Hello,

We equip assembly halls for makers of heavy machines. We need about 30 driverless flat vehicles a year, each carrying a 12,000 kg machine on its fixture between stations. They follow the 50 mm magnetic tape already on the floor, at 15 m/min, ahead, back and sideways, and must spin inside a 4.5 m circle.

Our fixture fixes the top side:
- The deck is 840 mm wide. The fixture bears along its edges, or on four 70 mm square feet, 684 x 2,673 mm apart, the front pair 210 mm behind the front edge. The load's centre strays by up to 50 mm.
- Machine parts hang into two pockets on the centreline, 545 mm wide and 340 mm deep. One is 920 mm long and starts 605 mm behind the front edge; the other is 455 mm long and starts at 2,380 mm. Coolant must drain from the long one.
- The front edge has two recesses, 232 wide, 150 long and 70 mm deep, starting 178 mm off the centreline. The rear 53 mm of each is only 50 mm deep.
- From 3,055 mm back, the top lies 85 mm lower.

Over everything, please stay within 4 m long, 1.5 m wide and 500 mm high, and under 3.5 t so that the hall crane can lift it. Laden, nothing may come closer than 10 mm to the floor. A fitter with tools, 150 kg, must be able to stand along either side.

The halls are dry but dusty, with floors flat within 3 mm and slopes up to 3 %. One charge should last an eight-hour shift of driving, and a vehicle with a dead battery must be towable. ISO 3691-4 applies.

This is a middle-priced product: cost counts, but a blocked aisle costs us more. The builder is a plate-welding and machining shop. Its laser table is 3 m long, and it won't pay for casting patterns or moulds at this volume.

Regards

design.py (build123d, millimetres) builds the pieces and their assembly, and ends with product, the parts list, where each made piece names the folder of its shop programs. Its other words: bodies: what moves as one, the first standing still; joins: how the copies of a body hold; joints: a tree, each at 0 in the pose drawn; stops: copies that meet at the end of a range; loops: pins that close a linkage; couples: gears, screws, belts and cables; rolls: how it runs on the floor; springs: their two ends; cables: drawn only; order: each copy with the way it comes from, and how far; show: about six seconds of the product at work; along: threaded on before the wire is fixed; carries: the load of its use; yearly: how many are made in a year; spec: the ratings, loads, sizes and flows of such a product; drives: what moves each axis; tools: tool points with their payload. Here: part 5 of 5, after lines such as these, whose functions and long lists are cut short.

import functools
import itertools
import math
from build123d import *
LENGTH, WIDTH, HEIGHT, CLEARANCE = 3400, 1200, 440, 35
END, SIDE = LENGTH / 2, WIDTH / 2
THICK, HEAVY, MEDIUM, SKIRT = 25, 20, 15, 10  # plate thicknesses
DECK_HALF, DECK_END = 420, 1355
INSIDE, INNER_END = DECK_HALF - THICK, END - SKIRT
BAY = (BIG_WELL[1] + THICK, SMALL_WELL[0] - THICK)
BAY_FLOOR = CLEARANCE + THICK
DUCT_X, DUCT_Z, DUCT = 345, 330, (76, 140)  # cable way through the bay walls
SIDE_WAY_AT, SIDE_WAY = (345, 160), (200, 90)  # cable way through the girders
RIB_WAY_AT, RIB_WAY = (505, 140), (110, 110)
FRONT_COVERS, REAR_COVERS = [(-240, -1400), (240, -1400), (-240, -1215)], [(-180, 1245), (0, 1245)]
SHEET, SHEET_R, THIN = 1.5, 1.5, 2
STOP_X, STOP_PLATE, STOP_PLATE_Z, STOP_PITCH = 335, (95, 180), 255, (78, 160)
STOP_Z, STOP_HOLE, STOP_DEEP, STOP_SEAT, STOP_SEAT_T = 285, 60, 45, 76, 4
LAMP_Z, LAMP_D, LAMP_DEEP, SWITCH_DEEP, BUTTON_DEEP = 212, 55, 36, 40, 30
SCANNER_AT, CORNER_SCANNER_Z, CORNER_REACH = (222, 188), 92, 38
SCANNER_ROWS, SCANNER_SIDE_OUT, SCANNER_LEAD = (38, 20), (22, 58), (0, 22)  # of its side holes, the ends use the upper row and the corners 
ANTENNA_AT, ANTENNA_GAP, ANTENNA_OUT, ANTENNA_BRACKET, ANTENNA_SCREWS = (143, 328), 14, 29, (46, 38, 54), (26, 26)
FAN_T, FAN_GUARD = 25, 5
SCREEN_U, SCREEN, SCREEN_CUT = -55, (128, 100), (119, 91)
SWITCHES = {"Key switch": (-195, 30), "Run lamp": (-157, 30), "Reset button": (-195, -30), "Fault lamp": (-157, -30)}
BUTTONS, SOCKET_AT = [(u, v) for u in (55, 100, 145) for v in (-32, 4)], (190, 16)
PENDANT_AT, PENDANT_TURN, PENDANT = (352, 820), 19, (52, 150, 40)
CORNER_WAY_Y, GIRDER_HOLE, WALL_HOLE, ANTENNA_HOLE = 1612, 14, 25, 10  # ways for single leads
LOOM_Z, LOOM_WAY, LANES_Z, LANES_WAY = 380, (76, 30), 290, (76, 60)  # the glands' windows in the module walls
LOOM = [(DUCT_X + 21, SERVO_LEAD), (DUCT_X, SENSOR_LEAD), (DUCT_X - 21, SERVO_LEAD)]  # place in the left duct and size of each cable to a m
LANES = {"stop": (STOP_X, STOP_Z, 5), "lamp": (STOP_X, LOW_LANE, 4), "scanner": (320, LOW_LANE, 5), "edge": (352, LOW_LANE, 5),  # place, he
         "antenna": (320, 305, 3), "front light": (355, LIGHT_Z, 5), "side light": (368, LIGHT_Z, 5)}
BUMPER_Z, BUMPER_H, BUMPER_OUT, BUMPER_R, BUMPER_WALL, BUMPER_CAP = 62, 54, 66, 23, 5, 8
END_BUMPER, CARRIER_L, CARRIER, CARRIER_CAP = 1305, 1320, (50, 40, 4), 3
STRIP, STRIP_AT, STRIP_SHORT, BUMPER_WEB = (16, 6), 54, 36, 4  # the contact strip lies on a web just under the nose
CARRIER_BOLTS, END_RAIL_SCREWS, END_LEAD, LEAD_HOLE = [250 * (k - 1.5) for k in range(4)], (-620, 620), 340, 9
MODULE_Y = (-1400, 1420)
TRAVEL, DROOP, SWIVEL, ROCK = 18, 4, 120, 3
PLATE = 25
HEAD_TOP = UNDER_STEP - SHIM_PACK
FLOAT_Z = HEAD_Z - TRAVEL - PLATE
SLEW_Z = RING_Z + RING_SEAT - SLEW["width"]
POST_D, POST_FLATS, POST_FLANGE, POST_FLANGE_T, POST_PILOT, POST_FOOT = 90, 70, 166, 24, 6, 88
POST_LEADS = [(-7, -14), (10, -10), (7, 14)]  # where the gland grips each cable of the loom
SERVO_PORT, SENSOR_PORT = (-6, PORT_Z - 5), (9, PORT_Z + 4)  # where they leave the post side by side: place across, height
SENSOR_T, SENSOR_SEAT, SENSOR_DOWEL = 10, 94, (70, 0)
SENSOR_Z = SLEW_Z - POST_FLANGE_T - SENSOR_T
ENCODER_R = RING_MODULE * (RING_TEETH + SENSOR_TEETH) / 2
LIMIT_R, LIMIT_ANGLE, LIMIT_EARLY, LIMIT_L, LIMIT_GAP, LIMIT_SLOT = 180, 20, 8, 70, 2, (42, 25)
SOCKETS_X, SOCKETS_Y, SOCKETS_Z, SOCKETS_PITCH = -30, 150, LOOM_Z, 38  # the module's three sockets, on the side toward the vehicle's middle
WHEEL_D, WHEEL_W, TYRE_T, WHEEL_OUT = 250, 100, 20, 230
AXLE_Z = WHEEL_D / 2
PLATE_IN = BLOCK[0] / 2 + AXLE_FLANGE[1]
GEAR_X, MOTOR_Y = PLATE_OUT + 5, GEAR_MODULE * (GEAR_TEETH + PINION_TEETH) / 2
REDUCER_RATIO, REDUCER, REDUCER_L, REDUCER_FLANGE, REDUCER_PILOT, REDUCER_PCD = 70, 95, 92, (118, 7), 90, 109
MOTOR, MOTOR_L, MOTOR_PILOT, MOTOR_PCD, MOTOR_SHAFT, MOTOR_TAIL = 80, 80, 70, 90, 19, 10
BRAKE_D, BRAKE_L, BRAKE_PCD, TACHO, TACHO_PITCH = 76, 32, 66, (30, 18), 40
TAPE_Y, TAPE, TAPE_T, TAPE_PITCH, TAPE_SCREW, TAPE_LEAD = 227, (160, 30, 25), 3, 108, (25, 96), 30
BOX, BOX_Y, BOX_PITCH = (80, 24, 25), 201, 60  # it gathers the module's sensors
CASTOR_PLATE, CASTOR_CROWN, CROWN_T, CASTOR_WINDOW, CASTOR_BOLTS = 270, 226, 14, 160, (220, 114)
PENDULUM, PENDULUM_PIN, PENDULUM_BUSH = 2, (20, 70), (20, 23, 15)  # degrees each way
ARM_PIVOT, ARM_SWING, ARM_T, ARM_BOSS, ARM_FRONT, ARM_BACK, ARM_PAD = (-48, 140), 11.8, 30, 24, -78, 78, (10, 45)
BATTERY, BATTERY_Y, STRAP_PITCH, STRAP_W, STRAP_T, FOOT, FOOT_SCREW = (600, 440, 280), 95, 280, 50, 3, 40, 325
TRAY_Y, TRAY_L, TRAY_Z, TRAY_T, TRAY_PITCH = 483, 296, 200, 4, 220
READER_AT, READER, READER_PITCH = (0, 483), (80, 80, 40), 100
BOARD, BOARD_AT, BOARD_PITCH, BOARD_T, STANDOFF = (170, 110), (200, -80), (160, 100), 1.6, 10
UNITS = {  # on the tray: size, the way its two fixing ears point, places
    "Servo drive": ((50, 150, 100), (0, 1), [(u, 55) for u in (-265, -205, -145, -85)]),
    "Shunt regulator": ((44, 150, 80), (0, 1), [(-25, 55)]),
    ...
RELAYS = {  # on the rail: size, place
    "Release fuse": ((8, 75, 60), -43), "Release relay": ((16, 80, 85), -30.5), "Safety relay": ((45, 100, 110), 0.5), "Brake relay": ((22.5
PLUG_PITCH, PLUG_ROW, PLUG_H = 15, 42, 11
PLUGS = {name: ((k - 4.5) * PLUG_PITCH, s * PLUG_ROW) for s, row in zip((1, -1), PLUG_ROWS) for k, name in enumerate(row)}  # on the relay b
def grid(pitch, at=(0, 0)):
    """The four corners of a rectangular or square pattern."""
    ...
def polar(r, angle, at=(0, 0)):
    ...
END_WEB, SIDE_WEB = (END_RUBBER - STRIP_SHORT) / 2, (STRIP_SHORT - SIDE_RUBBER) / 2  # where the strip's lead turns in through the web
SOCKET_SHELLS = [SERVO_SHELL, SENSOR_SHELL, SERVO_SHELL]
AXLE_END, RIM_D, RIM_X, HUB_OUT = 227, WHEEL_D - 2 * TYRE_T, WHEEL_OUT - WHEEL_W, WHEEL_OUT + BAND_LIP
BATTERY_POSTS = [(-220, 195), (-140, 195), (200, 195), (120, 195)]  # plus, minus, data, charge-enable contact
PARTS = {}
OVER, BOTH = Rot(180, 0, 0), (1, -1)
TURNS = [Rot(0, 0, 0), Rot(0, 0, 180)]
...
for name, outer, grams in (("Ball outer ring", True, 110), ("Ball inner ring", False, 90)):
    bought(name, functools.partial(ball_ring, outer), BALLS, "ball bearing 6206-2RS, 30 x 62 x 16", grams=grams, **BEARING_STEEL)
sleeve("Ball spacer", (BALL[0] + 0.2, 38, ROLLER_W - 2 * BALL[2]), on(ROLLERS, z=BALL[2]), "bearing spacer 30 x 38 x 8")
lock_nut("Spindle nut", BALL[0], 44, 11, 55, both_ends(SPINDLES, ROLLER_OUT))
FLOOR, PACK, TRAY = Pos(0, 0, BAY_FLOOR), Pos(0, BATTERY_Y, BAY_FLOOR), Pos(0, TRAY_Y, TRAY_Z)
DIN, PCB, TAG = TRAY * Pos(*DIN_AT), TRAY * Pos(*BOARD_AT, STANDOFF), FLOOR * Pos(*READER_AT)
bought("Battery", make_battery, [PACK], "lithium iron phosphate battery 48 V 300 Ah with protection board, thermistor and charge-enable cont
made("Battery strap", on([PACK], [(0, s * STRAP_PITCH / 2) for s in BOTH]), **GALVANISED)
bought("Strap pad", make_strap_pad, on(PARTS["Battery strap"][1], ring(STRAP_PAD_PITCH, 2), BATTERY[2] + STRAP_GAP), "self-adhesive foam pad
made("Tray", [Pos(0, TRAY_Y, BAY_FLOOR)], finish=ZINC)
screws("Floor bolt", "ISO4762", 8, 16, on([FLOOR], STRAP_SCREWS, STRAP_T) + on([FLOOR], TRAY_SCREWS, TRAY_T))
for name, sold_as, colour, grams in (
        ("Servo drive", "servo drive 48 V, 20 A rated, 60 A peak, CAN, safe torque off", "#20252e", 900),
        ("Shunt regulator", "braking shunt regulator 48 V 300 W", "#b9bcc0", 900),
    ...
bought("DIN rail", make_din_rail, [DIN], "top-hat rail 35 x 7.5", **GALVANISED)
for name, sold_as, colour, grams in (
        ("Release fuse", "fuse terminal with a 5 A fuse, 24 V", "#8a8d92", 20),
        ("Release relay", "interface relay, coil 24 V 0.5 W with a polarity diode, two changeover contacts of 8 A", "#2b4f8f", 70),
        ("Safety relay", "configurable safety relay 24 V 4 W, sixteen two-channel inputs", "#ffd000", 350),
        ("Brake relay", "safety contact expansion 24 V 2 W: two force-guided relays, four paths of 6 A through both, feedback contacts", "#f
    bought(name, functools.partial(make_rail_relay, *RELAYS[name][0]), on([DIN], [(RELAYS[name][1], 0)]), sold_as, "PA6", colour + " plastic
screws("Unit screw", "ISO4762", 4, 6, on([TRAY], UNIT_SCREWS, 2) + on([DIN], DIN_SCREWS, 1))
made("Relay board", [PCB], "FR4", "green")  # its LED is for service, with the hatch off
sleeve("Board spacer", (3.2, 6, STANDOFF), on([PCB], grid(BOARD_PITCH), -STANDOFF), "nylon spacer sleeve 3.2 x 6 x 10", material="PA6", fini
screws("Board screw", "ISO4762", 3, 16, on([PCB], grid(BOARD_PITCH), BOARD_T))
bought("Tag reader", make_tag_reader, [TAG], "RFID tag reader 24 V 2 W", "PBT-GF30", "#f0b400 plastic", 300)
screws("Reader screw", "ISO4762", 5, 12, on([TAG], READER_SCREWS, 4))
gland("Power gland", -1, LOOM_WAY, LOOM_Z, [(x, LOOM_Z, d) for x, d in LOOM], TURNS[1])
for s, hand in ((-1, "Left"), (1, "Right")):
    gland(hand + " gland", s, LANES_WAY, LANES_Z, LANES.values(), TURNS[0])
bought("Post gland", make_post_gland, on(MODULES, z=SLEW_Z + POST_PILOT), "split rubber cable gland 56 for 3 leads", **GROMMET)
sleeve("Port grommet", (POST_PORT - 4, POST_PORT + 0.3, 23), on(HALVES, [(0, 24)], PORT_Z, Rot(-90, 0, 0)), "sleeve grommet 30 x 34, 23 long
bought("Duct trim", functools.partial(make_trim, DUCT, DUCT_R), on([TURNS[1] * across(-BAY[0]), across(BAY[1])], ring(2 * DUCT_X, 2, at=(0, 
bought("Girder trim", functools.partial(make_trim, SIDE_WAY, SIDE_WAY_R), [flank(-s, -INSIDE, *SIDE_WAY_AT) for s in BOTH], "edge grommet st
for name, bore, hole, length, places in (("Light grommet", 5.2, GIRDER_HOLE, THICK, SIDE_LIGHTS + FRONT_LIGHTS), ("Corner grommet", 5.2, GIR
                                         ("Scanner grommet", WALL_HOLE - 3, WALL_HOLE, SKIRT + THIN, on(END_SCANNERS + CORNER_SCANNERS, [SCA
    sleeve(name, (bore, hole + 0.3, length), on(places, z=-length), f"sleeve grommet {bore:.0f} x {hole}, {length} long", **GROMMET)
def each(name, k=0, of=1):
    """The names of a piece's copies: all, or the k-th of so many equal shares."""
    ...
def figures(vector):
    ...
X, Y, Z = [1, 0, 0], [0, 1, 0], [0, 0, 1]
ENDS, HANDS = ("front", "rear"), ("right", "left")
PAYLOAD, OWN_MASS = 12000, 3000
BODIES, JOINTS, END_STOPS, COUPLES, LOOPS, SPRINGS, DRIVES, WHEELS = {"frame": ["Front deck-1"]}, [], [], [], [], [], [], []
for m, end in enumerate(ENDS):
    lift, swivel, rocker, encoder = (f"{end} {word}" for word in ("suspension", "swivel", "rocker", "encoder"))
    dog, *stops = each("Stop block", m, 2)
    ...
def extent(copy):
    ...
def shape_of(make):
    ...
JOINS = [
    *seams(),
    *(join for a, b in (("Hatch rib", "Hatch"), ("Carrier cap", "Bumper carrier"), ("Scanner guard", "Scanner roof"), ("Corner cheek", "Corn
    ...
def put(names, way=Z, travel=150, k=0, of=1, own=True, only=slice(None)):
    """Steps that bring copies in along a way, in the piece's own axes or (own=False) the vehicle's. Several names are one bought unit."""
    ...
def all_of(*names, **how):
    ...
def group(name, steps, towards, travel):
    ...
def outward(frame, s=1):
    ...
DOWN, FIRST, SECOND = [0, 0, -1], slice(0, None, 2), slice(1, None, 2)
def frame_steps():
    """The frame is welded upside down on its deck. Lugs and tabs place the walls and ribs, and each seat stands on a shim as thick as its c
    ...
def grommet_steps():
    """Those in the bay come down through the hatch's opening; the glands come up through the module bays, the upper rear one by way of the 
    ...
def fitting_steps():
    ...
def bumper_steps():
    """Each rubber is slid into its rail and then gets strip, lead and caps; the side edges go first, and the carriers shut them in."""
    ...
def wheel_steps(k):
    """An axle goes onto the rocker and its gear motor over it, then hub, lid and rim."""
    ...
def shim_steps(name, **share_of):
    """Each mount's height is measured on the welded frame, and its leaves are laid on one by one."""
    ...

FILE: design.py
def module_steps(m):
    """The drive unit is built first, and its suspension comes down over it."""
    one = dict(k=m, of=2)
    sensors = [*put("Sensor plate", **one), *put("Stop block", only=slice(1), **one), *put(["Swivel encoder", "Encoder shaft"], **one),
               *all_of("Encoder screw", "Encoder pinion", "Pinion set screw", "Limit switch", "Lower switch nut", "Upper switch nut", **one)]
    rocker = [*put("Rocker block", **one), *put("Tape bracket", Y, **one), *put("Bracket screw", **one), *put("Tape sensor", DOWN, **one), *all_of("Tape screw", "Sensor box", "Box screw", **one)]
    floating = [*put("Floating plate", **one), *put("Stop block", DOWN, only=slice(1, 3), **one), *put("Loom fence", **one), *all_of("Spring pot", "Guide sleeve", "Sleeve clamp", way=DOWN, **one),
                *put("Tie bolt", travel=200, **one), *put("Rod bush", DOWN, only=FIRST, **one), *put("Rod bush", only=SECOND, **one)]
    head = [*put("Head plate", **one), *put("Guide rod", DOWN, **one), *all_of("Rod bolt", "Socket bracket", "Socket bracket screw", "Servo socket", "Sensor socket", "Servo socket nut", "Sensor socket nut", **one)]
    return [*all_of("King post", "Pin bush", "Sensor dowel", **one), *put(["Swivel outer ring", "Swivel inner ring"], **one), *group(f"sensors {m + 1}", sensors, DOWN, 250),
            *all_of("Post bolt", "Port grommet", "Post gland", "Ring gear", **one),
            *group(f"rocker {m + 1}", rocker, DOWN, 250), *put("Rocker pin", **one), *put("Keeper", [0, -1, 0], 20, **one), *put("Keeper screw", **one), *wheel_steps(2 * m), *wheel_steps(2 * m + 1),
            *group(f"floating plate {m + 1}", floating, Z, 300), *put("Ring bolt", **one), *put("Spring", travel=200, **one),
            *group(f"head plate {m + 1}", head, Z, 300), *all_of("Rod washer", "Rod screw", **one), *shim_steps("Head shim", **one)]


def roller_steps(i, towards):
    one = dict(k=i, of=16)
    steps = [*put("Castor hub", **one), *put(["Castor band", "Castor tyre"], DOWN, **one), *put(["Ball outer ring", "Ball inner ring"], only=FIRST, **one),
             *put("Ball spacer", **one), *put(["Ball outer ring", "Ball inner ring"], only=SECOND, **one)]
    return group(f"roller {i + 1}", steps, towards, 250)


def castor_steps(k):
    """The arm gets its spindle and its eye and goes into the leg; then come the springs, and the wheels from the middle outward."""
    one, left = dict(k=k, of=4), [-1, 0, 0]
    spindle, eye = all_of("Castor spindle", "Pendulum bush", **one), all_of("Guide eye", "Eye bush", **one)
    arm = [*put("Castor arm", **one), *group(f"spindle {k + 1}", spindle, X, 150), *all_of("Pendulum pin", "Pendulum screw", **one),
           *group(f"eye {k + 1}", eye, outward(EYES[k]), 80), *put("Eye pin", DOWN, **one)]
    fork = [*all_of("Castor leg", "Arm bush", "Stop pin", **one), *group(f"arm {k + 1}", arm, Y, 200), *put("Thrust washer", Z, own=False, **one),
            *put("Arm pin", DOWN, **one), *all_of("Arm screw", "Disc springs", "Spring guide", **one),
            *roller_steps(4 * k + 1, left), *roller_steps(4 * k + 2, X), *put("Castor shim", **one), *roller_steps(4 * k, left), *roller_steps(4 * k + 3, X), *put("Spindle nut", **one)]
    return [*put("Castor plate", **one), *put(["Castor outer ring", "Castor inner ring"], DOWN, **one), *put("Race bolt", **one), *put("Castor disc", DOWN, **one), *put("Disc screw", **one),
            *group(f"fork {k + 1}", fork, DOWN, 100), *put("Leg bolt", **one), *shim_steps("Seat shim", **one)]


def castor_bolt_steps():
    """They come up beside the swivel axis, clear of the spindle's nuts."""
    return [{"put": [copy], "path": [[0, 0, -50], [0, -v, 0], [0, 0, -200]]} for copy, (_, v) in zip(each("Castor bolt"), itertools.cycle(grid(CASTOR_BOLTS)))]


def plug_steps():
    """The modules are plugged in through a square cover at each end."""
    steps = []
    for copy in each("Servo plug") + each("Sensor plug"):
        x, y, _ = extent(copy).center()
        u, v = FRONT_COVERS[-1] if y < 0 else REAR_COVERS[0]
        steps.append({"put": [copy], "path": [figures((u - x, 0, 0)), figures((0, v - y, 0)), [0, 0, 150]]})
    return steps


def bay_steps():
    tray = all_of("Tray", *UNITS, "DIN rail", "Unit screw", *RELAYS, "Board spacer", "Relay board", "Board screw")
    straps = [step for k in range(2) for step in group(f"strap {k + 1}", [*put("Battery strap", k=k, of=2), *put("Strap pad", DOWN, 30, k, 2)], Z, 450)]
    return [*all_of("Tag reader", "Reader screw", travel=450), *group("switchgear", tray, Z, 450), *put("Battery", travel=450), *straps, *put("Floor bolt", travel=450)]


ORDER = [
    *frame_steps(), *grommet_steps(), *bumper_steps(), *all_of("Short tread", "Long tread", "Tread screw"), *fitting_steps(),
    *put("Hanger beam", DOWN, 450), *put("Hanger bolt"),
    *(step for m, end in enumerate(ENDS) for step in group(end + " module", module_steps(m), DOWN, 400)), *put("Head bolt", travel=350),
    *(step for k in range(4) for step in group(f"castor {k + 1}", castor_steps(k), DOWN, 250)), *castor_bolt_steps(),
    *bay_steps(), *plug_steps(), *all_of("Square cover", "Round cover", "Cover screw", "Pad", "Pad screw"),
    *group("hatch", [*put("Hatch"), *put("Hatch rib", [0, -1, 0]), *all_of("Handle", "Handle screw")], Z, 100), *put("Hatch screw"), *put(["Pendant", "Pendant keys", "Pendant boot"])]


STEER = 90
SCRUB = STEER * (RIM_X + WHEEL_W / 2) / AXLE_Z  # what each wheel turns meanwhile


def steered(angle):
    return {**{f"{end} swivel": angle for end in ENDS}, **{f"{end} {hand} wheel": -s * SCRUB * angle / STEER for end in ENDS for hand, s in zip(HANDS, BOTH)}}


def bumped(end, share_of):
    """One end's module and castors, so far through their travel."""
    castors = {f"{end} {hand} castor {joint}": share_of * most for hand in HANDS for joint, most in (("arm", ARM_SWING), ("pendulum", PENDULUM))}
    return {f"{end} suspension": share_of * TRAVEL, f"{end} rocker": share_of * ROCK, **castors}


SHOW = [{"light": True, "seconds": 0.3}, {"move": {"roll": 800}, "seconds": 1.6}, {"move": steered(STEER), "seconds": 1.2}, {"move": steered(0), "seconds": 1},
        {"move": bumped("front", 0.7), "seconds": 0.4}, {"move": {**bumped("front", 0), **bumped("rear", 0.7)}, "seconds": 0.4}, {"move": bumped("rear", 0), "seconds": 0.3},
        {"move": {"roll": 500, **{f"{end} {hand} castor": s * 180 for end in ENDS for hand, s in zip(HANDS, BOTH)}}, "seconds": 0.8}, {"move": {"roll": 0}, "seconds": 1}]


# ======== Cables
#
# Rail      Source                                        Current           Feeds
# 48 V      battery, fuse 160 A, isolator, contactor      70 A, 140 A peak  bus bar, by 35 mm2; from its 40 A ways, by 2 x 6 mm2: four servo drives, shunt regulator
# 48 V      battery, fuse, isolator, control fuse 15 A    4 A               converter, by 2.5 mm2, with its return to the bus bar; the key switch turns it off
# 48 V      charging socket, charge contactor, isolator   100 A             battery, by 35 mm2; the socket is dead until the charger closes the contactor
# 24 V      the charger, by the socket's auxiliary pair   0.2 A             the charge contactor's coil, through the battery's charge-enable contact: a flat battery charges too
# 24 V      converter, 350 W                              7 A               relay board, by 4 x 1 mm2; its five fuses feed controller 3 A, safety rail 5 A, lights 3 A, lamps and horn 2 A, fans 2 A
# 24 V      safety rail: the board, or an outside pack    3.3 A             safety relay, scanners, contactor's coil and, through the brake relay, the brakes; by 2 x 1 mm2
# 5 V       each servo drive                              0.2 A             its motor's encoder
# Both poles are wired; neither is joined to the frame.
# Towing a dead vehicle: the pack on the release socket pulls in the release relay through the release fuse. One contact hands the safety rail over to the pack, and
# the other tells the safety relay. That keeps contactor and drives off, and closes the brake relay only while the pendant's hold-to-run key is down and no stop or edge has tripped.
#
# Load                           Driver or input                            Cable
# 4 motors, 20 A, 40 A peak      own servo drive, 60 A peak                 hybrid cable, 4 x 4 mm2: left duct, servo plug, loop, king post
# 4 brakes, 0.54 A each          brake relay: two force-guided contacts in series, read back by the safety relay; a pair of the hybrid cable
# 4 motor encoders               own servo drive                            screened pairs of the hybrid cable
# 2 swivel encoders, 4 tape sensors, 4 limit switches    controller, CAN and inputs    sensor cable: left duct, sensor plug, loop, king post, sensor box
# 4 stop buttons, 4 contact edges, 4 scanners, charging pilot, hold-to-run key    safety relay, two channels: it drops the contactor, the drives' torque and the brake relay
# tag reader, battery data       controller                                 in the bay
# 8 floor lights, horn, 4 lamps, 4 fans    relay board K1 to K4             2 x 0.5 mm2 in JST VH plugs, by the nearer duct
# screen, switches, pendant, antenna    controller                          through the right girder, the antenna's by the right duct to the nose

CABLES = []
POWER, PLUS, SIGNAL, PLAIN, SAFE = "#e8701a rubber", "#c01818 rubber", "#2f8f4e rubber", "black rubber", "#e6c619 rubber"
LOOP_R, LOOP_PITCH, LOOP_START = 104, 18, 25  # the service loop on the floating plate: inner radius, lanes, where it lands
LEVELS = itertools.cycle(range(318, 380, 7))  # heights at which the leads cross the bay


def run(body, d, *points, frame=Location()):
    """Straight lengths between the points, with bends of four diameters where there is room."""
    points = [(frame * Pos(*p)).position for p in points]
    ways = [(b - a).normalized() for a, b in zip(points, points[1:])]
    rooms = [(b - a).length / (1.02 if k in (0, len(ways) - 1) else 2.02) for k, (a, b) in enumerate(zip(points, points[1:]))]
    through = [(points[0], ways[0])]
    for p, a, b, *room in zip(points[1:], ways, ways[1:], rooms, rooms[1:]):
        tangent = min(max(4 * d * math.tan(math.radians(a.get_angle(b)) / 2), d), *room)
        through += [(p - a * tangent, a), (p + b * tangent, b)]
    return [[body, figures(p), figures(way)] for p, way in through + [(points[-1], ways[-1])]]


def lead(d, finish, *runs):
    """It hangs free between two runs."""
    CABLES.append({"d": d, "finish": finish, "through": [point for one in runs for point in one]})


def cable(d, finish, *points, then=()):
    """A lead that begins on the frame."""
    lead(d, finish, run("frame", d, *points), *then)


def spot(frame, *at):
    return tuple((frame * Pos(*at)).position)


def terminal(name, u=0, v=0, k=0):
    size, _, places = UNITS[name]
    return spot(TRAY, places[k][0] + u, places[k][1] + v, size[2])


def on_rail(name, u, v):
    size, place = RELAYS[name]
    return spot(DIN, place + u, v, size[2])


def plug(name):
    return spot(PCB, *PLUGS[name], BOARD_T + PLUG_H)


def raised(point, z):
    return (*point[:2], z)


def hop(d, finish, a, b, z=None):
    z = z or max(a[2], b[2], next(LEVELS) - 5 * d) + 5 * d
    cable(d, finish, a, raised(a, z), raised(b, z), b)


def to_duct(start, x, z, way):
    """Up from a terminal, across the bay and into a lane of the duct, toward the nose (-1) or the tail (1)."""
    level = max(next(LEVELS), start[2] + 45)
    return [start, raised(start, level), (x, start[1], level), (x, start[1] + way * 120, z)]


def to_ledge(start, s, y, z=SIDE_WAY_AT[1]):
    """From a terminal down beside the tray and out through a girder."""
    level = max(next(LEVELS), start[2] + 20)
    return [start, raised(start, level), (s * (DUCT_X + 5), y, level), (s * (DUCT_X + 5), y, z)]


INPUTS = iter([terminal("Controller", 13 * (k - 5), 20 * (row - 1.5)) for row in range(4) for k in range(11)])
GUARDED = iter([on_rail("Safety relay", 10 * (k - 1.5), 10 * (row - 2)) for row in range(5) for k in range(4)])
BRAKING = iter([on_rail("Brake relay", 10 * (k - 0.5), 10 * (row - 2)) for row in range(5) for k in range(2)])

# ---- Supply
PLUS_POST, MINUS_POST, DATA_POST, ENABLE_POST = (spot(PACK, *post, BATTERY[2] + 10) for post in BATTERY_POSTS)
hop(11, PLUS, PLUS_POST, terminal("Main fuse", 30, 7), 395)
hop(11, PLAIN, MINUS_POST, terminal("Bus bar", 38), 395)
hop(11, PLUS, terminal("Contactor", 10, 10), terminal("Bus bar", -38), 320)
for start, finish, frame, u, deep in ((terminal("Main fuse", -30, 7), PLUS, ISOLATOR, 8, 55), (terminal("Contactor", -14, 10), PLUS, ISOLATOR, -8, 55),
                                      (terminal("Charge contactor", 10, -14), PLUS, CHARGE, 13, 60), (terminal("Bus bar", 24), PLAIN, CHARGE, -13, 60)):
    end = spot(frame, u, 0, -deep)
    y = end[1] if frame is ISOLATOR else TRAY_Y - TRAY_L / 2 + u
    cable(11, finish, start, raised(start, 325 + u), (-DUCT_X - 5, y, 325 + u), (-DUCT_X - 5, y, end[2]), *[(-DECK_HALF - 10, y, end[2]), (end[0] + 40, *end[1:])][:2 * (frame is CHARGE)], end)
hop(11, PLUS, terminal("Contactor", -2, -2), terminal("Charge contactor", -10, 10), 345)
hop(4, PLAIN, spot(Pos(ENABLE_POST), 6, 0, 0), terminal("Charge contactor", 14, 14))
for start, finish, v, y in ((next(GUARDED), SAFE, -13, 30), (spot(Pos(ENABLE_POST), -6, 0, 0), PLAIN, 13, 40)):  # the pilot pair and the auxiliary pair
    end, y = spot(CHARGE, 0, v, -60), TRAY_Y - TRAY_L / 2 + y
    cable(4, finish, *to_ledge(start, -1, y, end[2] - 10), (-DECK_HALF - 10, y, end[2] - 10), (end[0] + 40, *end[1:]), end)
release, x, y, z = spot(RELEASE, 0, 0, -22), -RIB_WAY_AT[0], SIDE_WAY_AT[0] + 45, SIDE_WAY_AT[1] + 20
cable(5, PLAIN, *to_ledge(on_rail("Release fuse", 0, -20), -1, y, z), (x, y, z), (x, *release[1:]), release)
hop(5, PLAIN, on_rail("Release fuse", 0, 20), on_rail("Release relay", 0, -20))
for k in range(4):
    hop(4, PLAIN, next(BRAKING), terminal("Servo drive", -12, 14 * k - 22, k), 340)  # the brake's pair joins the hybrid cable here
    hop(8, POWER, terminal("Bus bar", 10 * k - 25), terminal("Servo drive", 0, -58, k), 335)
    hop(4, SIGNAL, terminal("Servo drive", 12, 62, k), terminal("Servo drive", -12, 62, k + 1) if k < 3 else next(INPUTS), 318)  # CAN
    hop(4, SAFE, terminal("Servo drive", 12, -40, k), terminal("Servo drive", -12, -40, k + 1) if k < 3 else next(GUARDED), 328)  # safe torque off
hop(8, POWER, terminal("Bus bar", 14), terminal("Shunt regulator", 0, -58), 320)
hop(6, PLUS, terminal("Contactor", -14, -14), terminal("Control fuse", -14))
hop(6, PLUS, terminal("Control fuse", 14), terminal("Converter", -10, -45))
hop(6, PLAIN, terminal("Bus bar", 31, 7), terminal("Converter", 10, -45))
hop(6, PLUS, terminal("Converter", 0, 45), plug("Supply"))
hop(4, SAFE, next(GUARDED), terminal("Contactor", 14, -14))
hop(4, PLAIN, plug("Horn"), terminal("Horn"))
hop(4, SIGNAL, DATA_POST, next(INPUTS))
hop(4, SIGNAL, next(GUARDED), next(INPUTS))
hop(5, SAFE, plug("Safety relay"), on_rail("Release relay", 0, 20))
hop(5, SAFE, on_rail("Release relay", 0, 0), next(GUARDED))  # the safety rail, and the towing signal
for _ in ("supply", "two channels and feedback"):
    hop(4, SAFE, next(GUARDED), next(BRAKING))
hop(5, PLAIN, plug("Controller"), next(INPUTS), 270)  # its supply, and its orders for lights, lamps, horn and fans
start, y, z = next(INPUTS), (TRAY_Y + TRAY_L / 2 + BAY[1]) / 2, BAY_FLOOR + READER[2] - THICK
cable(5, SIGNAL, start, raised(start, 275), (start[0], y, 275), (start[0], y, z + 50), (*READER_AT, z + 50), (*READER_AT, z))


# ---- Drive modules
def to_module(m, j, finish, start, k, port, *tail):
    """The j-th cable of the loom: to its plug, and from the socket to the k-th half module. port is its place across and height in the post's port."""
    # Torsion cable lies loose in the fence for 650 or more, from the socket to the post's gland: the swivel's 120 degrees are 185 a metre at most
    (x, d), way, out, r = LOOM[j], 2 * m - 1, SOCKETS_Y + (j - 1) * SOCKETS_PITCH, LOOP_R + j * LOOP_PITCH
    point = lambda body, at, heading: [body, figures((at[0], MODULE_Y[m] - way * at[1], at[2])), figures(Vector(heading[0], -way * heading[1], heading[2]).normalized())]
    y, lift, swivel, angles = MODULE_Y[m] - way * out, f"{ENDS[m]} suspension", f"{ENDS[m]} swivel", [LOOP_START - 45 * i for i in range(5 + j)]
    cable(d, finish, *to_duct(start, -x, LOOM_Z, way), (-x, y, LOOM_Z), (SOCKETS_X - SOCKET_SHELLS[j][1], y, SOCKETS_Z))
    loop = [point("frame", (SOCKETS_X + 25, out, SOCKETS_Z), X), point("frame", (*polar(r + 12, 62), HEAD_TOP + 5), (0.5, -0.3 - 0.2 * j, -0.8)),
            *[point(lift, (*polar(r, a), FLOAT_Z + PLATE + d / 2), (*polar(1, a - 90), 0)) for a in angles],
            point(lift, (*polar(65, angles[-1] - 50), FLOAT_Z + PLATE + 14), (*polar(1, angles[-1] - 205), 0))]
    (u, v), s = POST_LEADS[j], 1 - 2 * (k % 2)
    lead(d, finish, loop, [[swivel, figures(spot(MODULES[m], u, v, SLEW_Z + 25)), DOWN]],
         run(swivel, d, (s * u, s * v, SLEW_Z - 4), (s * u, s * v, port[1]), (port[0], POST_D / 2 + 2, port[1]), frame=HALVES[k]), run(f"{ENDS[m]} rocker", d, *tail, frame=HALVES[k]))


MOTOR_X, MOTOR_TOP = PLATE_IN - REDUCER_L, AXLE_Z + MOTOR / 2
SOCKET_X, BRAKE_X, TACHO_X = MOTOR_X - 23, MOTOR_X - MOTOR_L - 24, MOTOR_X - MOTOR_L - BRAKE_L - 10
BOX_TOP, TAPE_TOP, OVER_MOTOR = CLEARANCE + TAPE[2] + TAPE_T + BOX[2], CLEARANCE + TAPE[2], 188
for k in range(4):
    m, z = k // 2, MOTOR_TOP + 13
    rocker, swivel = (functools.partial(run, f"{ENDS[m]} {body}", 4, frame=HALVES[k]) for body in ("rocker", "swivel"))
    to_module(m, 2 * (k % 2), POWER, terminal("Servo drive", 12, 14 * k - 22, k), k, SERVO_PORT, (SOCKET_X, MOTOR_Y - 20, z), (SOCKET_X, MOTOR_Y - 13, z))
    lead(4, PLAIN, rocker((SOCKET_X - 12, MOTOR_Y - 6, z), (BRAKE_X + 40, MOTOR_Y - 6, OVER_MOTOR), (BRAKE_X, MOTOR_Y - 6, OVER_MOTOR), (BRAKE_X, MOTOR_Y - 6, AXLE_Z + BRAKE_D / 2 - 0.5)))
    lead(4, SIGNAL, rocker((SOCKET_X - 12, MOTOR_Y + 3, z), (TACHO_X, MOTOR_Y + 3, z), (TACHO_X, MOTOR_Y + 3, AXLE_Z + TACHO[0] / 2)))
    if k % 2:
        up_from_box = lambda x: [(x, BOX_Y, BOX_TOP), (x, BOX_Y, OVER_MOTOR - 8)]
        to_module(m, 1, SIGNAL, next(INPUTS), k, SENSOR_PORT, (12, MOTOR_Y - 40, OVER_MOTOR), (12, BOX_Y, OVER_MOTOR), (12, BOX_Y, BOX_TOP))
        lead(4, SIGNAL, rocker((34, BOX_Y, BOX_TOP), (34, BOX_Y, BOX_TOP + 30), (TAPE_LEAD, TAPE_Y, BOX_TOP + 30), (TAPE_LEAD, TAPE_Y, TAPE_TOP)))
        lead(4, SIGNAL, rocker(*up_from_box(-34), (-58, BOX_Y - 25, OVER_MOTOR), (-58, -MOTOR_Y, OVER_MOTOR), (-TAPE_LEAD, -TAPE_Y, OVER_MOTOR), (-TAPE_LEAD, -TAPE_Y, TAPE_TOP)))
        lead(4, SIGNAL, rocker(*up_from_box(0)), swivel((0, ENCODER_R, SENSOR_Z - 3), (0, ENCODER_R, SENSOR_Z + SENSOR_T - 4)))
        for s in BOTH:
            (u, v), z = polar(LIMIT_R, 90 - s * LIMIT_ANGLE), FLOAT_Z - LIMIT_GAP - LIMIT_L
            lead(4, PLAIN, rocker((s * 23, BOX_Y, BOX_TOP), (s * 23, BOX_Y, AXLE_Z + 15)), swivel((u, v, z - 8), (u, v, z)))

# ---- Lights and fans along the girders
for k, frame in enumerate(SIDE_LIGHTS + FRONT_LIGHTS):
    x, y, z = spot(frame, 0, 0, 0)
    lane = math.copysign(LANES["side light" if k < len(SIDE_LIGHTS) else "front light"][0], x)
    cable(5, PLAIN, *to_duct(plug(f"Light {k + 1}"), lane, z, math.copysign(1, y - TRAY_Y)), (lane, y, z), (x, y, z))
for k, frame in enumerate(VENTS):
    x, y, z = spot(frame, 36, 21, -FAN_T)
    lane = math.copysign(DUCT_X + 25, x)
    cable(4, PLAIN, *to_duct(plug(f"Fan {k + 1}"), lane, z, math.copysign(1, y)), (lane, y, z), (x, y, z))


# ---- The fittings of each end, in the nose's figures
def to_end(m, lane, s, finish, start, *points):
    """In a lane on the right (s = 1) or left, as far as the y that comes first, and on through the points."""
    x, z, d = LANES[lane]
    x *= s
    cable(d, finish, *to_duct(start, (1 - 2 * m) * x, z, 2 * m - 1), *[spot(TURNS[m], *p) for p in ((x, points[0], z), *points[1:])])


def through_edge(frame, hole, web):
    """In at the rubber's foot, along its hollow and up through the web to the strip's end."""
    hollow, strip = STRIP_AT / 2, STRIP_AT + STRIP[1] / 2
    return [spot(frame, u, 0, out) for u, out in ((hole, hollow), (web, hollow), (web, strip), (web - math.copysign(STRIP_SHORT / 2, web), strip))]


DROP_Y = -CORNER_WAY_Y
for m in range(2):
    for k, s in enumerate((-1, 1), 2 * m + 1):
        to_end(m, "stop", s, SAFE, next(GUARDED), STOP_DEEP - INNER_END - 1)
        to_end(m, "lamp", s, PLAIN, plug(f"Lamp {k}"), DROP_Y, (s * STOP_X, DROP_Y, LAMP_Z), (s * STOP_X, LAMP_DEEP - END - THIN, LAMP_Z))
    lane, x, z = LANES["scanner"][0], SCANNER_AT[0], SCANNER_AT[1] + SCANNER_LEAD[1]
    to_end(m, "scanner", 1, SAFE, next(GUARDED), DROP_Y, (lane, DROP_Y, z), (lane - 5, 7 - INNER_END, z), (x, 7 - INNER_END, z), (x, -END - 8, z))
    x, y, z = spot(SCANNERS[2], *SCANNER_LEAD, 8)
    to_end(m, "edge", -1, SAFE, next(GUARDED), DROP_Y, (-LANES["edge"][0], DROP_Y, z), (x + DROP_Y - y, DROP_Y, z), (x, y, z))
    to_end(m, "edge", 1, SAFE, next(GUARDED), DROP_Y, (END_LEAD, DROP_Y, BUMPER_Z), *through_edge(END_EDGES[0], END_LEAD, END_WEB))
x, z = ANTENNA_AT
to_end(0, "antenna", 1, PLAIN, next(INPUTS), DROP_Y, (LANES["antenna"][0], 13 - INNER_END, z), (x, 13 - INNER_END, z), (x, 19 - ANTENNA_OUT - END, z))

# ---- Side edges and control panel
for s, frame in zip(BOTH, SIDE_EDGES):
    x, y, z = s * (RIB_WAY_AT[0] - 35), TRAY_Y - TRAY_L / 2 + 35, 130
    cable(5, SAFE, *to_ledge(next(GUARDED), s, y, z), (x, y, z), (x, 0, z), (x, 0, BUMPER_Z), *through_edge(frame, 0, SIDE_WEB))
PANEL_ENDS = [*[(*at, SWITCH_DEEP) for at in SWITCHES.values()], (SCREEN_U, 0, 30), *[(*at, BUTTON_DEEP) for at in BUTTONS], (*SOCKET_AT, 14)]
PANEL_LEADS = [(terminal("Converter", 20, 45), (SWITCHES["Key switch"][0] + 6, SWITCHES["Key switch"][1], SWITCH_DEEP)),  # off
               *[(next(INPUTS), end) for end in PANEL_ENDS], (next(GUARDED), (SOCKET_AT[0] + 5, SOCKET_AT[1], 14))]  # the last is the hold-to-run key's
for k, (start, (u, v, deep)) in enumerate(PANEL_LEADS):
    end, y = spot(PANEL_FACE, u, v, -deep), TRAY_Y - TRAY_L / 2 + 7 * k
    cable(4, PLAIN, *to_ledge(start, 1, y), (RIB_WAY_AT[0] - 50, y, SIDE_WAY_AT[1]), (RIB_WAY_AT[0] + 25, *end[1:]), end)

# ---- The pendant's lead: straight from its boot, coiled down the flank, and straight again up to its plug
COIL_R, COIL_PITCH, LEAD_D = 8, 9, 6
COIL_PATH = Edge.make_spline([(448, 652, 430), (560, 642, 312), (666, 622, 172), (730, 596, 72)])


def coil():
    count, through = 4 * round(COIL_PATH.length / COIL_PITCH), []
    for k in range(count + 1):
        axis = Plane(COIL_PATH @ (k / count), z_dir=COIL_PATH % (k / count), x_dir=(COIL_PATH % (k / count)).cross(Vector(Y)))
        out, round_way = (axis.x_dir * math.cos(a) + axis.y_dir * math.sin(a) for a in (k * math.pi / 2, (k + 1) * math.pi / 2))
        through.append(["frame", figures(axis.origin + out * COIL_R), figures((round_way * 2 * math.pi * COIL_R + axis.z_dir * COIL_PITCH).normalized())])
    return through


cable(LEAD_D, PLAIN, *[spot(PENDANT_PLACE, 0, -PENDANT[1] / 2 - out, PENDANT[2] / 2 - 2) for out in (30, 45)], (424, 674, 452),
      then=[coil(), run("frame", LEAD_D, (734, 584, 52), (722, 572, 50), (690, 558, 118), spot(SOCKET, 0, 0, 66), spot(SOCKET, 0, 0, 40))])

def copies(name):
    make, places, _ = PARTS[name]
    piece = shape_of(make)
    return [place * piece for place in places]


if __name__ == "__main__":
    assembly = Compound(children=[
        *copies("Front deck"),  # Front deck
        *copies("Rear deck"),  # Rear deck
        *copies("Rear step"),  # Rear step
        *copies("Riser"),  # Riser
        *copies("Front girder"),  # Front girder
        *copies("Main girder"),  # Main girder
        *copies("Module wall"),  # Module wall
        *copies("Bay wall"),  # Bay wall
        *copies("Right long well wall"),  # Right long well wall
        *copies("Left long well wall"),  # Left long well wall
        *copies("Short well wall"),  # Short well wall
        *copies("Long well floor"),  # Long well floor
        *copies("Short well floor"),  # Short well floor
        *copies("Long duct floor"),  # Long duct floor
        *copies("Short duct floor"),  # Short duct floor
        *copies("Well bearer"),  # Well bearer
        *copies("Bay floor"),  # Bay floor
        *copies("Battery stop"),  # Battery stop
        *copies("Front wall"),  # Front wall
        *copies("Rear wall"),  # Rear wall
        *copies("Stop seat"),  # Stop seat
        *copies("Right skirt"),  # Right skirt
        *copies("Left skirt"),  # Left skirt
        *copies("Round skirt"),  # Round skirt
        *copies("Corner wall"),  # Corner wall
        *copies("Corner floor"),  # Corner floor
        *copies("Front ledge"),  # Front ledge
        *copies("Rear ledge"),  # Rear ledge
        *copies("Middle ledge"),  # Middle ledge
        *copies("Long tread seat"),  # Long tread seat
        *copies("Short tread seat"),  # Short tread seat
        *copies("Ledge rib"),  # Ledge rib
        *copies("Ledge floor"),  # Ledge floor
        *copies("Castor seat"),  # Castor seat
        *copies("Corner cap"),  # Corner cap
        *copies("Recess floor"),  # Recess floor
        *copies("Recess step"),  # Recess step
        *copies("Recess back"),  # Recess back
        *copies("Recess side"),  # Recess side
        *copies("Cover seat"),  # Cover seat
        *copies("Round seat"),  # Round seat
        *copies("Hatch seat"),  # Hatch seat
        *copies("Hanger seat"),  # Hanger seat
        *copies("Foot plate"),  # Foot plate
        *copies("Square cover"),  # Square cover
        *copies("Round cover"),  # Round cover
        *copies("Cover screw"),  # Cover screw
        *copies("Hatch"),  # Hatch
        *copies("Hatch rib"),  # Hatch rib
        *copies("Hatch screw"),  # Hatch screw
        *copies("Handle"),  # Handle
        *copies("Handle screw"),  # Handle screw
        *copies("Pad"),  # Pad
        *copies("Pad screw"),  # Pad screw
        *copies("Short tread"),  # Short tread
        *copies("Long tread"),  # Long tread
        *copies("Tread screw"),  # Tread screw
        *copies("Well plate"),  # Well plate
        *copies("Well plate screw"),  # Well plate screw
        *copies("End plate"),  # End plate
        *copies("Name plate"),  # Name plate
        *copies("Name plate screw"),  # Name plate screw
        *copies("Stop plate"),  # Stop plate
        *copies("Plate screw"),  # Plate screw
        *copies("Stop shroud"),  # Stop shroud
        *copies("Stop body"),  # Stop body
        *copies("Stop head"),  # Stop head
        *copies("Amber lamp"),  # Amber lamp
        *copies("Stop nut"),  # Stop nut
        *copies("Lamp nut"),  # Lamp nut
        *copies("Scanner roof"),  # Scanner roof
        *copies("Corner roof"),  # Corner roof
        *copies("Corner cheek"),  # Corner cheek
        *copies("Corner sill"),  # Corner sill
        *copies("Scanner guard"),  # Scanner guard
        *copies("Scanner"),  # Scanner
        *copies("Scanner screw"),  # Scanner screw
        *copies("Roof screw"),  # Roof screw
        *copies("Antenna bracket"),  # Antenna bracket
        *copies("Antenna screw"),  # Antenna screw
        *copies("Antenna"),  # Antenna
        *copies("Antenna nut"),  # Antenna nut
        *copies("Hood"),  # Hood
        *copies("Hood screw"),  # Hood screw
        *copies("Right guard"),  # Right guard
        *copies("Left guard"),  # Left guard
        *copies("Guard nut"),  # Guard nut
        *copies("Guard screw"),  # Guard screw
        *copies("Side light"),  # Side light
        *copies("Front light"),  # Front light
        *copies("Light screw"),  # Light screw
        *copies("Vent plate"),  # Vent plate
        *copies("Grille"),  # Grille
        *copies("Fan"),  # Fan
        *copies("Finger guard"),  # Finger guard
        *copies("Fan screw"),  # Fan screw
        *copies("Vent screw"),  # Vent screw
        *copies("Control panel"),  # Control panel
        *copies("Bezel"),  # Bezel
        *copies("Bezel screw"),  # Bezel screw
        *copies("Screen"),  # Screen
        *copies("Screen clamp"),  # Screen clamp
        *copies("Screen screw"),  # Screen screw
        *copies("Key switch"),  # Key switch
        *copies("Run lamp"),  # Run lamp
        *copies("Reset button"),  # Reset button
        *copies("Fault lamp"),  # Fault lamp
        *copies("Switch nut"),  # Switch nut
        *copies("Jog button"),  # Jog button
        *copies("Pendant socket"),  # Pendant socket
        *copies("Pendant plug"),  # Pendant plug
        *copies("Button nut"),  # Button nut
        *copies("Pendant"),  # Pendant
        *copies("Pendant keys"),  # Pendant keys
        *copies("Pendant boot"),  # Pendant boot
        *copies("Charge socket"),  # Charge socket
        *copies("Isolator"),  # Isolator
        *copies("Release socket"),  # Release socket
        *copies("Socket screw"),  # Socket screw
        *copies("Bumper carrier"),  # Bumper carrier
        *copies("Carrier cap"),  # Carrier cap
        *copies("End rail"),  # End rail
        *copies("Side rail"),  # Side rail
        *copies("Carrier bolt"),  # Carrier bolt
        *copies("End rail screw"),  # End rail screw
        *copies("Side rail screw"),  # Side rail screw
        *copies("End bumper"),  # End bumper
        *copies("Side bumper"),  # Side bumper
        *copies("Short bumper"),  # Short bumper
        *copies("Bumper cap"),  # Bumper cap
        *copies("End grommet"),  # End grommet
        *copies("Side grommet"),  # Side grommet
        *copies("End strip"),  # End strip
        *copies("Side strip"),  # Side strip
        *copies("Hanger beam"),  # Hanger beam
        *copies("Hanger bolt"),  # Hanger bolt
        *copies("Head shim"),  # Head shim
        *copies("Head plate"),  # Head plate
        *copies("Head bolt"),  # Head bolt
        *copies("Guide rod"),  # Guide rod
        *copies("Rod bolt"),  # Rod bolt
        *copies("Spring"),  # Spring
        *copies("Floating plate"),  # Floating plate
        *copies("Loom fence"),  # Loom fence
        *copies("Spring pot"),  # Spring pot
        *copies("Guide sleeve"),  # Guide sleeve
        *copies("Sleeve clamp"),  # Sleeve clamp
        *copies("Tie bolt"),  # Tie bolt
        *copies("Rod bush"),  # Rod bush
        *copies("Rod washer"),  # Rod washer
        *copies("Rod screw"),  # Rod screw
        *copies("Socket bracket"),  # Socket bracket
        *copies("Socket bracket screw"),  # Socket bracket screw
        *copies("Servo socket"),  # Servo socket
        *copies("Servo socket nut"),  # Servo socket nut
        *copies("Servo plug"),  # Servo plug
        *copies("Sensor socket"),  # Sensor socket
        *copies("Sensor socket nut"),  # Sensor socket nut
        *copies("Sensor plug"),  # Sensor plug
        *copies("Ring gear"),  # Ring gear
        *copies("Swivel outer ring"),  # Swivel outer ring
        *copies("Swivel inner ring"),  # Swivel inner ring
        *copies("Ring bolt"),  # Ring bolt
        *copies("King post"),  # King post
        *copies("Sensor plate"),  # Sensor plate
        *copies("Post bolt"),  # Post bolt
        *copies("Sensor dowel"),  # Sensor dowel
        *copies("Stop block"),  # Stop block
        *copies("Swivel encoder"),  # Swivel encoder
        *copies("Encoder shaft"),  # Encoder shaft
        *copies("Encoder screw"),  # Encoder screw
        *copies("Encoder pinion"),  # Encoder pinion
        *copies("Pinion set screw"),  # Pinion set screw
        *copies("Limit switch"),  # Limit switch
        *copies("Lower switch nut"),  # Lower switch nut
        *copies("Upper switch nut"),  # Upper switch nut
        *copies("Rocker block"),  # Rocker block
        *copies("Rocker pin"),  # Rocker pin
        *copies("Pin bush"),  # Pin bush
        *copies("Keeper"),  # Keeper
        *copies("Keeper screw"),  # Keeper screw
        *copies("Tape bracket"),  # Tape bracket
        *copies("Bracket screw"),  # Bracket screw
        *copies("Tape sensor"),  # Tape sensor
        *copies("Tape screw"),  # Tape screw
        *copies("Sensor box"),  # Sensor box
        *copies("Box screw"),  # Box screw
        *copies("Side dowel"),  # Side dowel
        *copies("Side plate"),  # Side plate
        *copies("Side bolt"),  # Side bolt
        *copies("Stub axle"),  # Stub axle
        *copies("Reducer housing"),  # Reducer housing
        *copies("Reducer output"),  # Reducer output
        *copies("Reducer input"),  # Reducer input
        *copies("Reducer screw"),  # Reducer screw
        *copies("Motor stator"),  # Motor stator
        *copies("Motor rotor"),  # Motor rotor
        *copies("Motor screw"),  # Motor screw
        *copies("Motor key"),  # Motor key
        *copies("Brake key"),  # Brake key
        *copies("Brake body"),  # Brake body
        *copies("Brake plate"),  # Brake plate
        *copies("Brake disc"),  # Brake disc
        *copies("Brake screw"),  # Brake screw
        *copies("Motor encoder"),  # Motor encoder
        *copies("Code disc"),  # Code disc
        *copies("Kit screw"),  # Kit screw
        *copies("Flange dowel"),  # Flange dowel
        *copies("Drive pinion"),  # Drive pinion
        *copies("Pinion screw"),  # Pinion screw
        *copies("Gear case"),  # Gear case
        *copies("Case screw"),  # Case screw

        *copies("Pinion lid"),  # Pinion lid
        *copies("Lid screw"),  # Lid screw
        *copies("Wheel hub"),  # Wheel hub
        *copies("Wheel rim"),  # Wheel rim
        *copies("Rim screw"),  # Rim screw
        *copies("Drive tyre"),  # Drive tyre
        *copies("Drive band"),  # Drive band
        *copies("Wheel gear"),  # Wheel gear
        *copies("Gear screw"),  # Gear screw
        *copies("Taper cup"),  # Taper cup
        *copies("Taper cone"),  # Taper cone
        *copies("Hub seal"),  # Hub seal
        *copies("V-ring"),  # V-ring
        *copies("Cone spacer"),  # Cone spacer
        *copies("Cone shim"),  # Cone shim
        *copies("Axle nut"),  # Axle nut
        *copies("Hub cap"),  # Hub cap
        *copies("Cap screw"),  # Cap screw
        *copies("Seat shim"),  # Seat shim
        *copies("Castor plate"),  # Castor plate
        *copies("Castor bolt"),  # Castor bolt
        *copies("Castor outer ring"),  # Castor outer ring
        *copies("Castor inner ring"),  # Castor inner ring
        *copies("Race bolt"),  # Race bolt
        *copies("Castor disc"),  # Castor disc
        *copies("Disc screw"),  # Disc screw
        *copies("Castor leg"),  # Castor leg
        *copies("Leg bolt"),  # Leg bolt
        *copies("Arm bush"),  # Arm bush
        *copies("Stop pin"),  # Stop pin
        *copies("Arm pin"),  # Arm pin
        *copies("Thrust washer"),  # Thrust washer
        *copies("Castor arm"),  # Castor arm
        *copies("Arm screw"),  # Arm screw
        *copies("Disc springs"),  # Disc springs
        *copies("Spring guide"),  # Spring guide
        *copies("Guide eye"),  # Guide eye
        *copies("Eye bush"),  # Eye bush
        *copies("Eye pin"),  # Eye pin
        *copies("Castor spindle"),  # Castor spindle
        *copies("Pendulum bush"),  # Pendulum bush
        *copies("Pendulum pin"),  # Pendulum pin
        *copies("Pendulum screw"),  # Pendulum screw
        *copies("Castor shim"),  # Castor shim
        *copies("Castor hub"),  # Castor hub
        *copies("Castor tyre"),  # Castor tyre
        *copies("Castor band"),  # Castor band
        *copies("Ball outer ring"),  # Ball outer ring
        *copies("Ball inner ring"),  # Ball inner ring
        *copies("Ball spacer"),  # Ball spacer
        *copies("Spindle nut"),  # Spindle nut
        *copies("Battery"),  # Battery
        *copies("Battery strap"),  # Battery strap
        *copies("Strap pad"),  # Strap pad
        *copies("Tray"),  # Tray
        *copies("Floor bolt"),  # Floor bolt
        *copies("Servo drive"),  # Servo drive
        *copies("Shunt regulator"),  # Shunt regulator
        *copies("Converter"),  # Converter
        *copies("Controller"),  # Controller
        *copies("Contactor"),  # Contactor
        *copies("Charge contactor"),  # Charge contactor
        *copies("Main fuse"),  # Main fuse
        *copies("Control fuse"),  # Control fuse
        *copies("Bus bar"),  # Bus bar
        *copies("Horn"),  # Horn
        *copies("DIN rail"),  # DIN rail
        *copies("Release fuse"),  # Release fuse
        *copies("Release relay"),  # Release relay
        *copies("Safety relay"),  # Safety relay
        *copies("Brake relay"),  # Brake relay
        *copies("Unit screw"),  # Unit screw
        *copies("Relay board"),  # Relay board
        *copies("Board spacer"),  # Board spacer
        *copies("Board screw"),  # Board screw
        *copies("Tag reader"),  # Tag reader
        *copies("Reader screw"),  # Reader screw
        *copies("Power gland"),  # Power gland
        *copies("Left gland"),  # Left gland
        *copies("Right gland"),  # Right gland
        *copies("Post gland"),  # Post gland
        *copies("Port grommet"),  # Port grommet
        *copies("Duct trim"),  # Duct trim
        *copies("Girder trim"),  # Girder trim
        *copies("Light grommet"),  # Light grommet
        *copies("Corner grommet"),  # Corner grommet
        *copies("Scanner grommet"),  # Scanner grommet
        *copies("Antenna grommet"),  # Antenna grommet
    ])

product = {
    "name": "Heavy-load flat automated guided vehicle, 12 t",
    "yearly": 30,
    "pieces": {name: entry for name, (_, _, entry) in PARTS.items()},
    "bodies": BODIES,
    "joins": JOINS,
    "joints": JOINTS,
    "stops": END_STOPS,
    "couples": COUPLES,
    "loops": LOOPS,
    "springs": SPRINGS,
    "drives": DRIVES,
    "rolls": {"along": [0, -1, 0], "wheels": WHEELS},  # in any direction, on a works floor flat within 3 and sloping 3 % at most
    "tools": [{"on": "Rear deck-1", "at": [0, 0, HEIGHT], "payload_kg": PAYLOAD}],
    "carries": [{"on": ["Front deck-1", "Rear deck-1"], "newtons": 9.81 * PAYLOAD}],  # spread along the girders or on the four pads; hatch and covers carry nothing
    "cables": CABLES,
    "order": ORDER,
    "show": SHOW,
    "spec": {"size": [WIDTH + 2 * BUMPER_OUT, LENGTH + 2 * (CARRIER[1] + BUMPER_OUT), None], "grams": 1000 * OWN_MASS, "volts": 48, "watts": 3000},
}
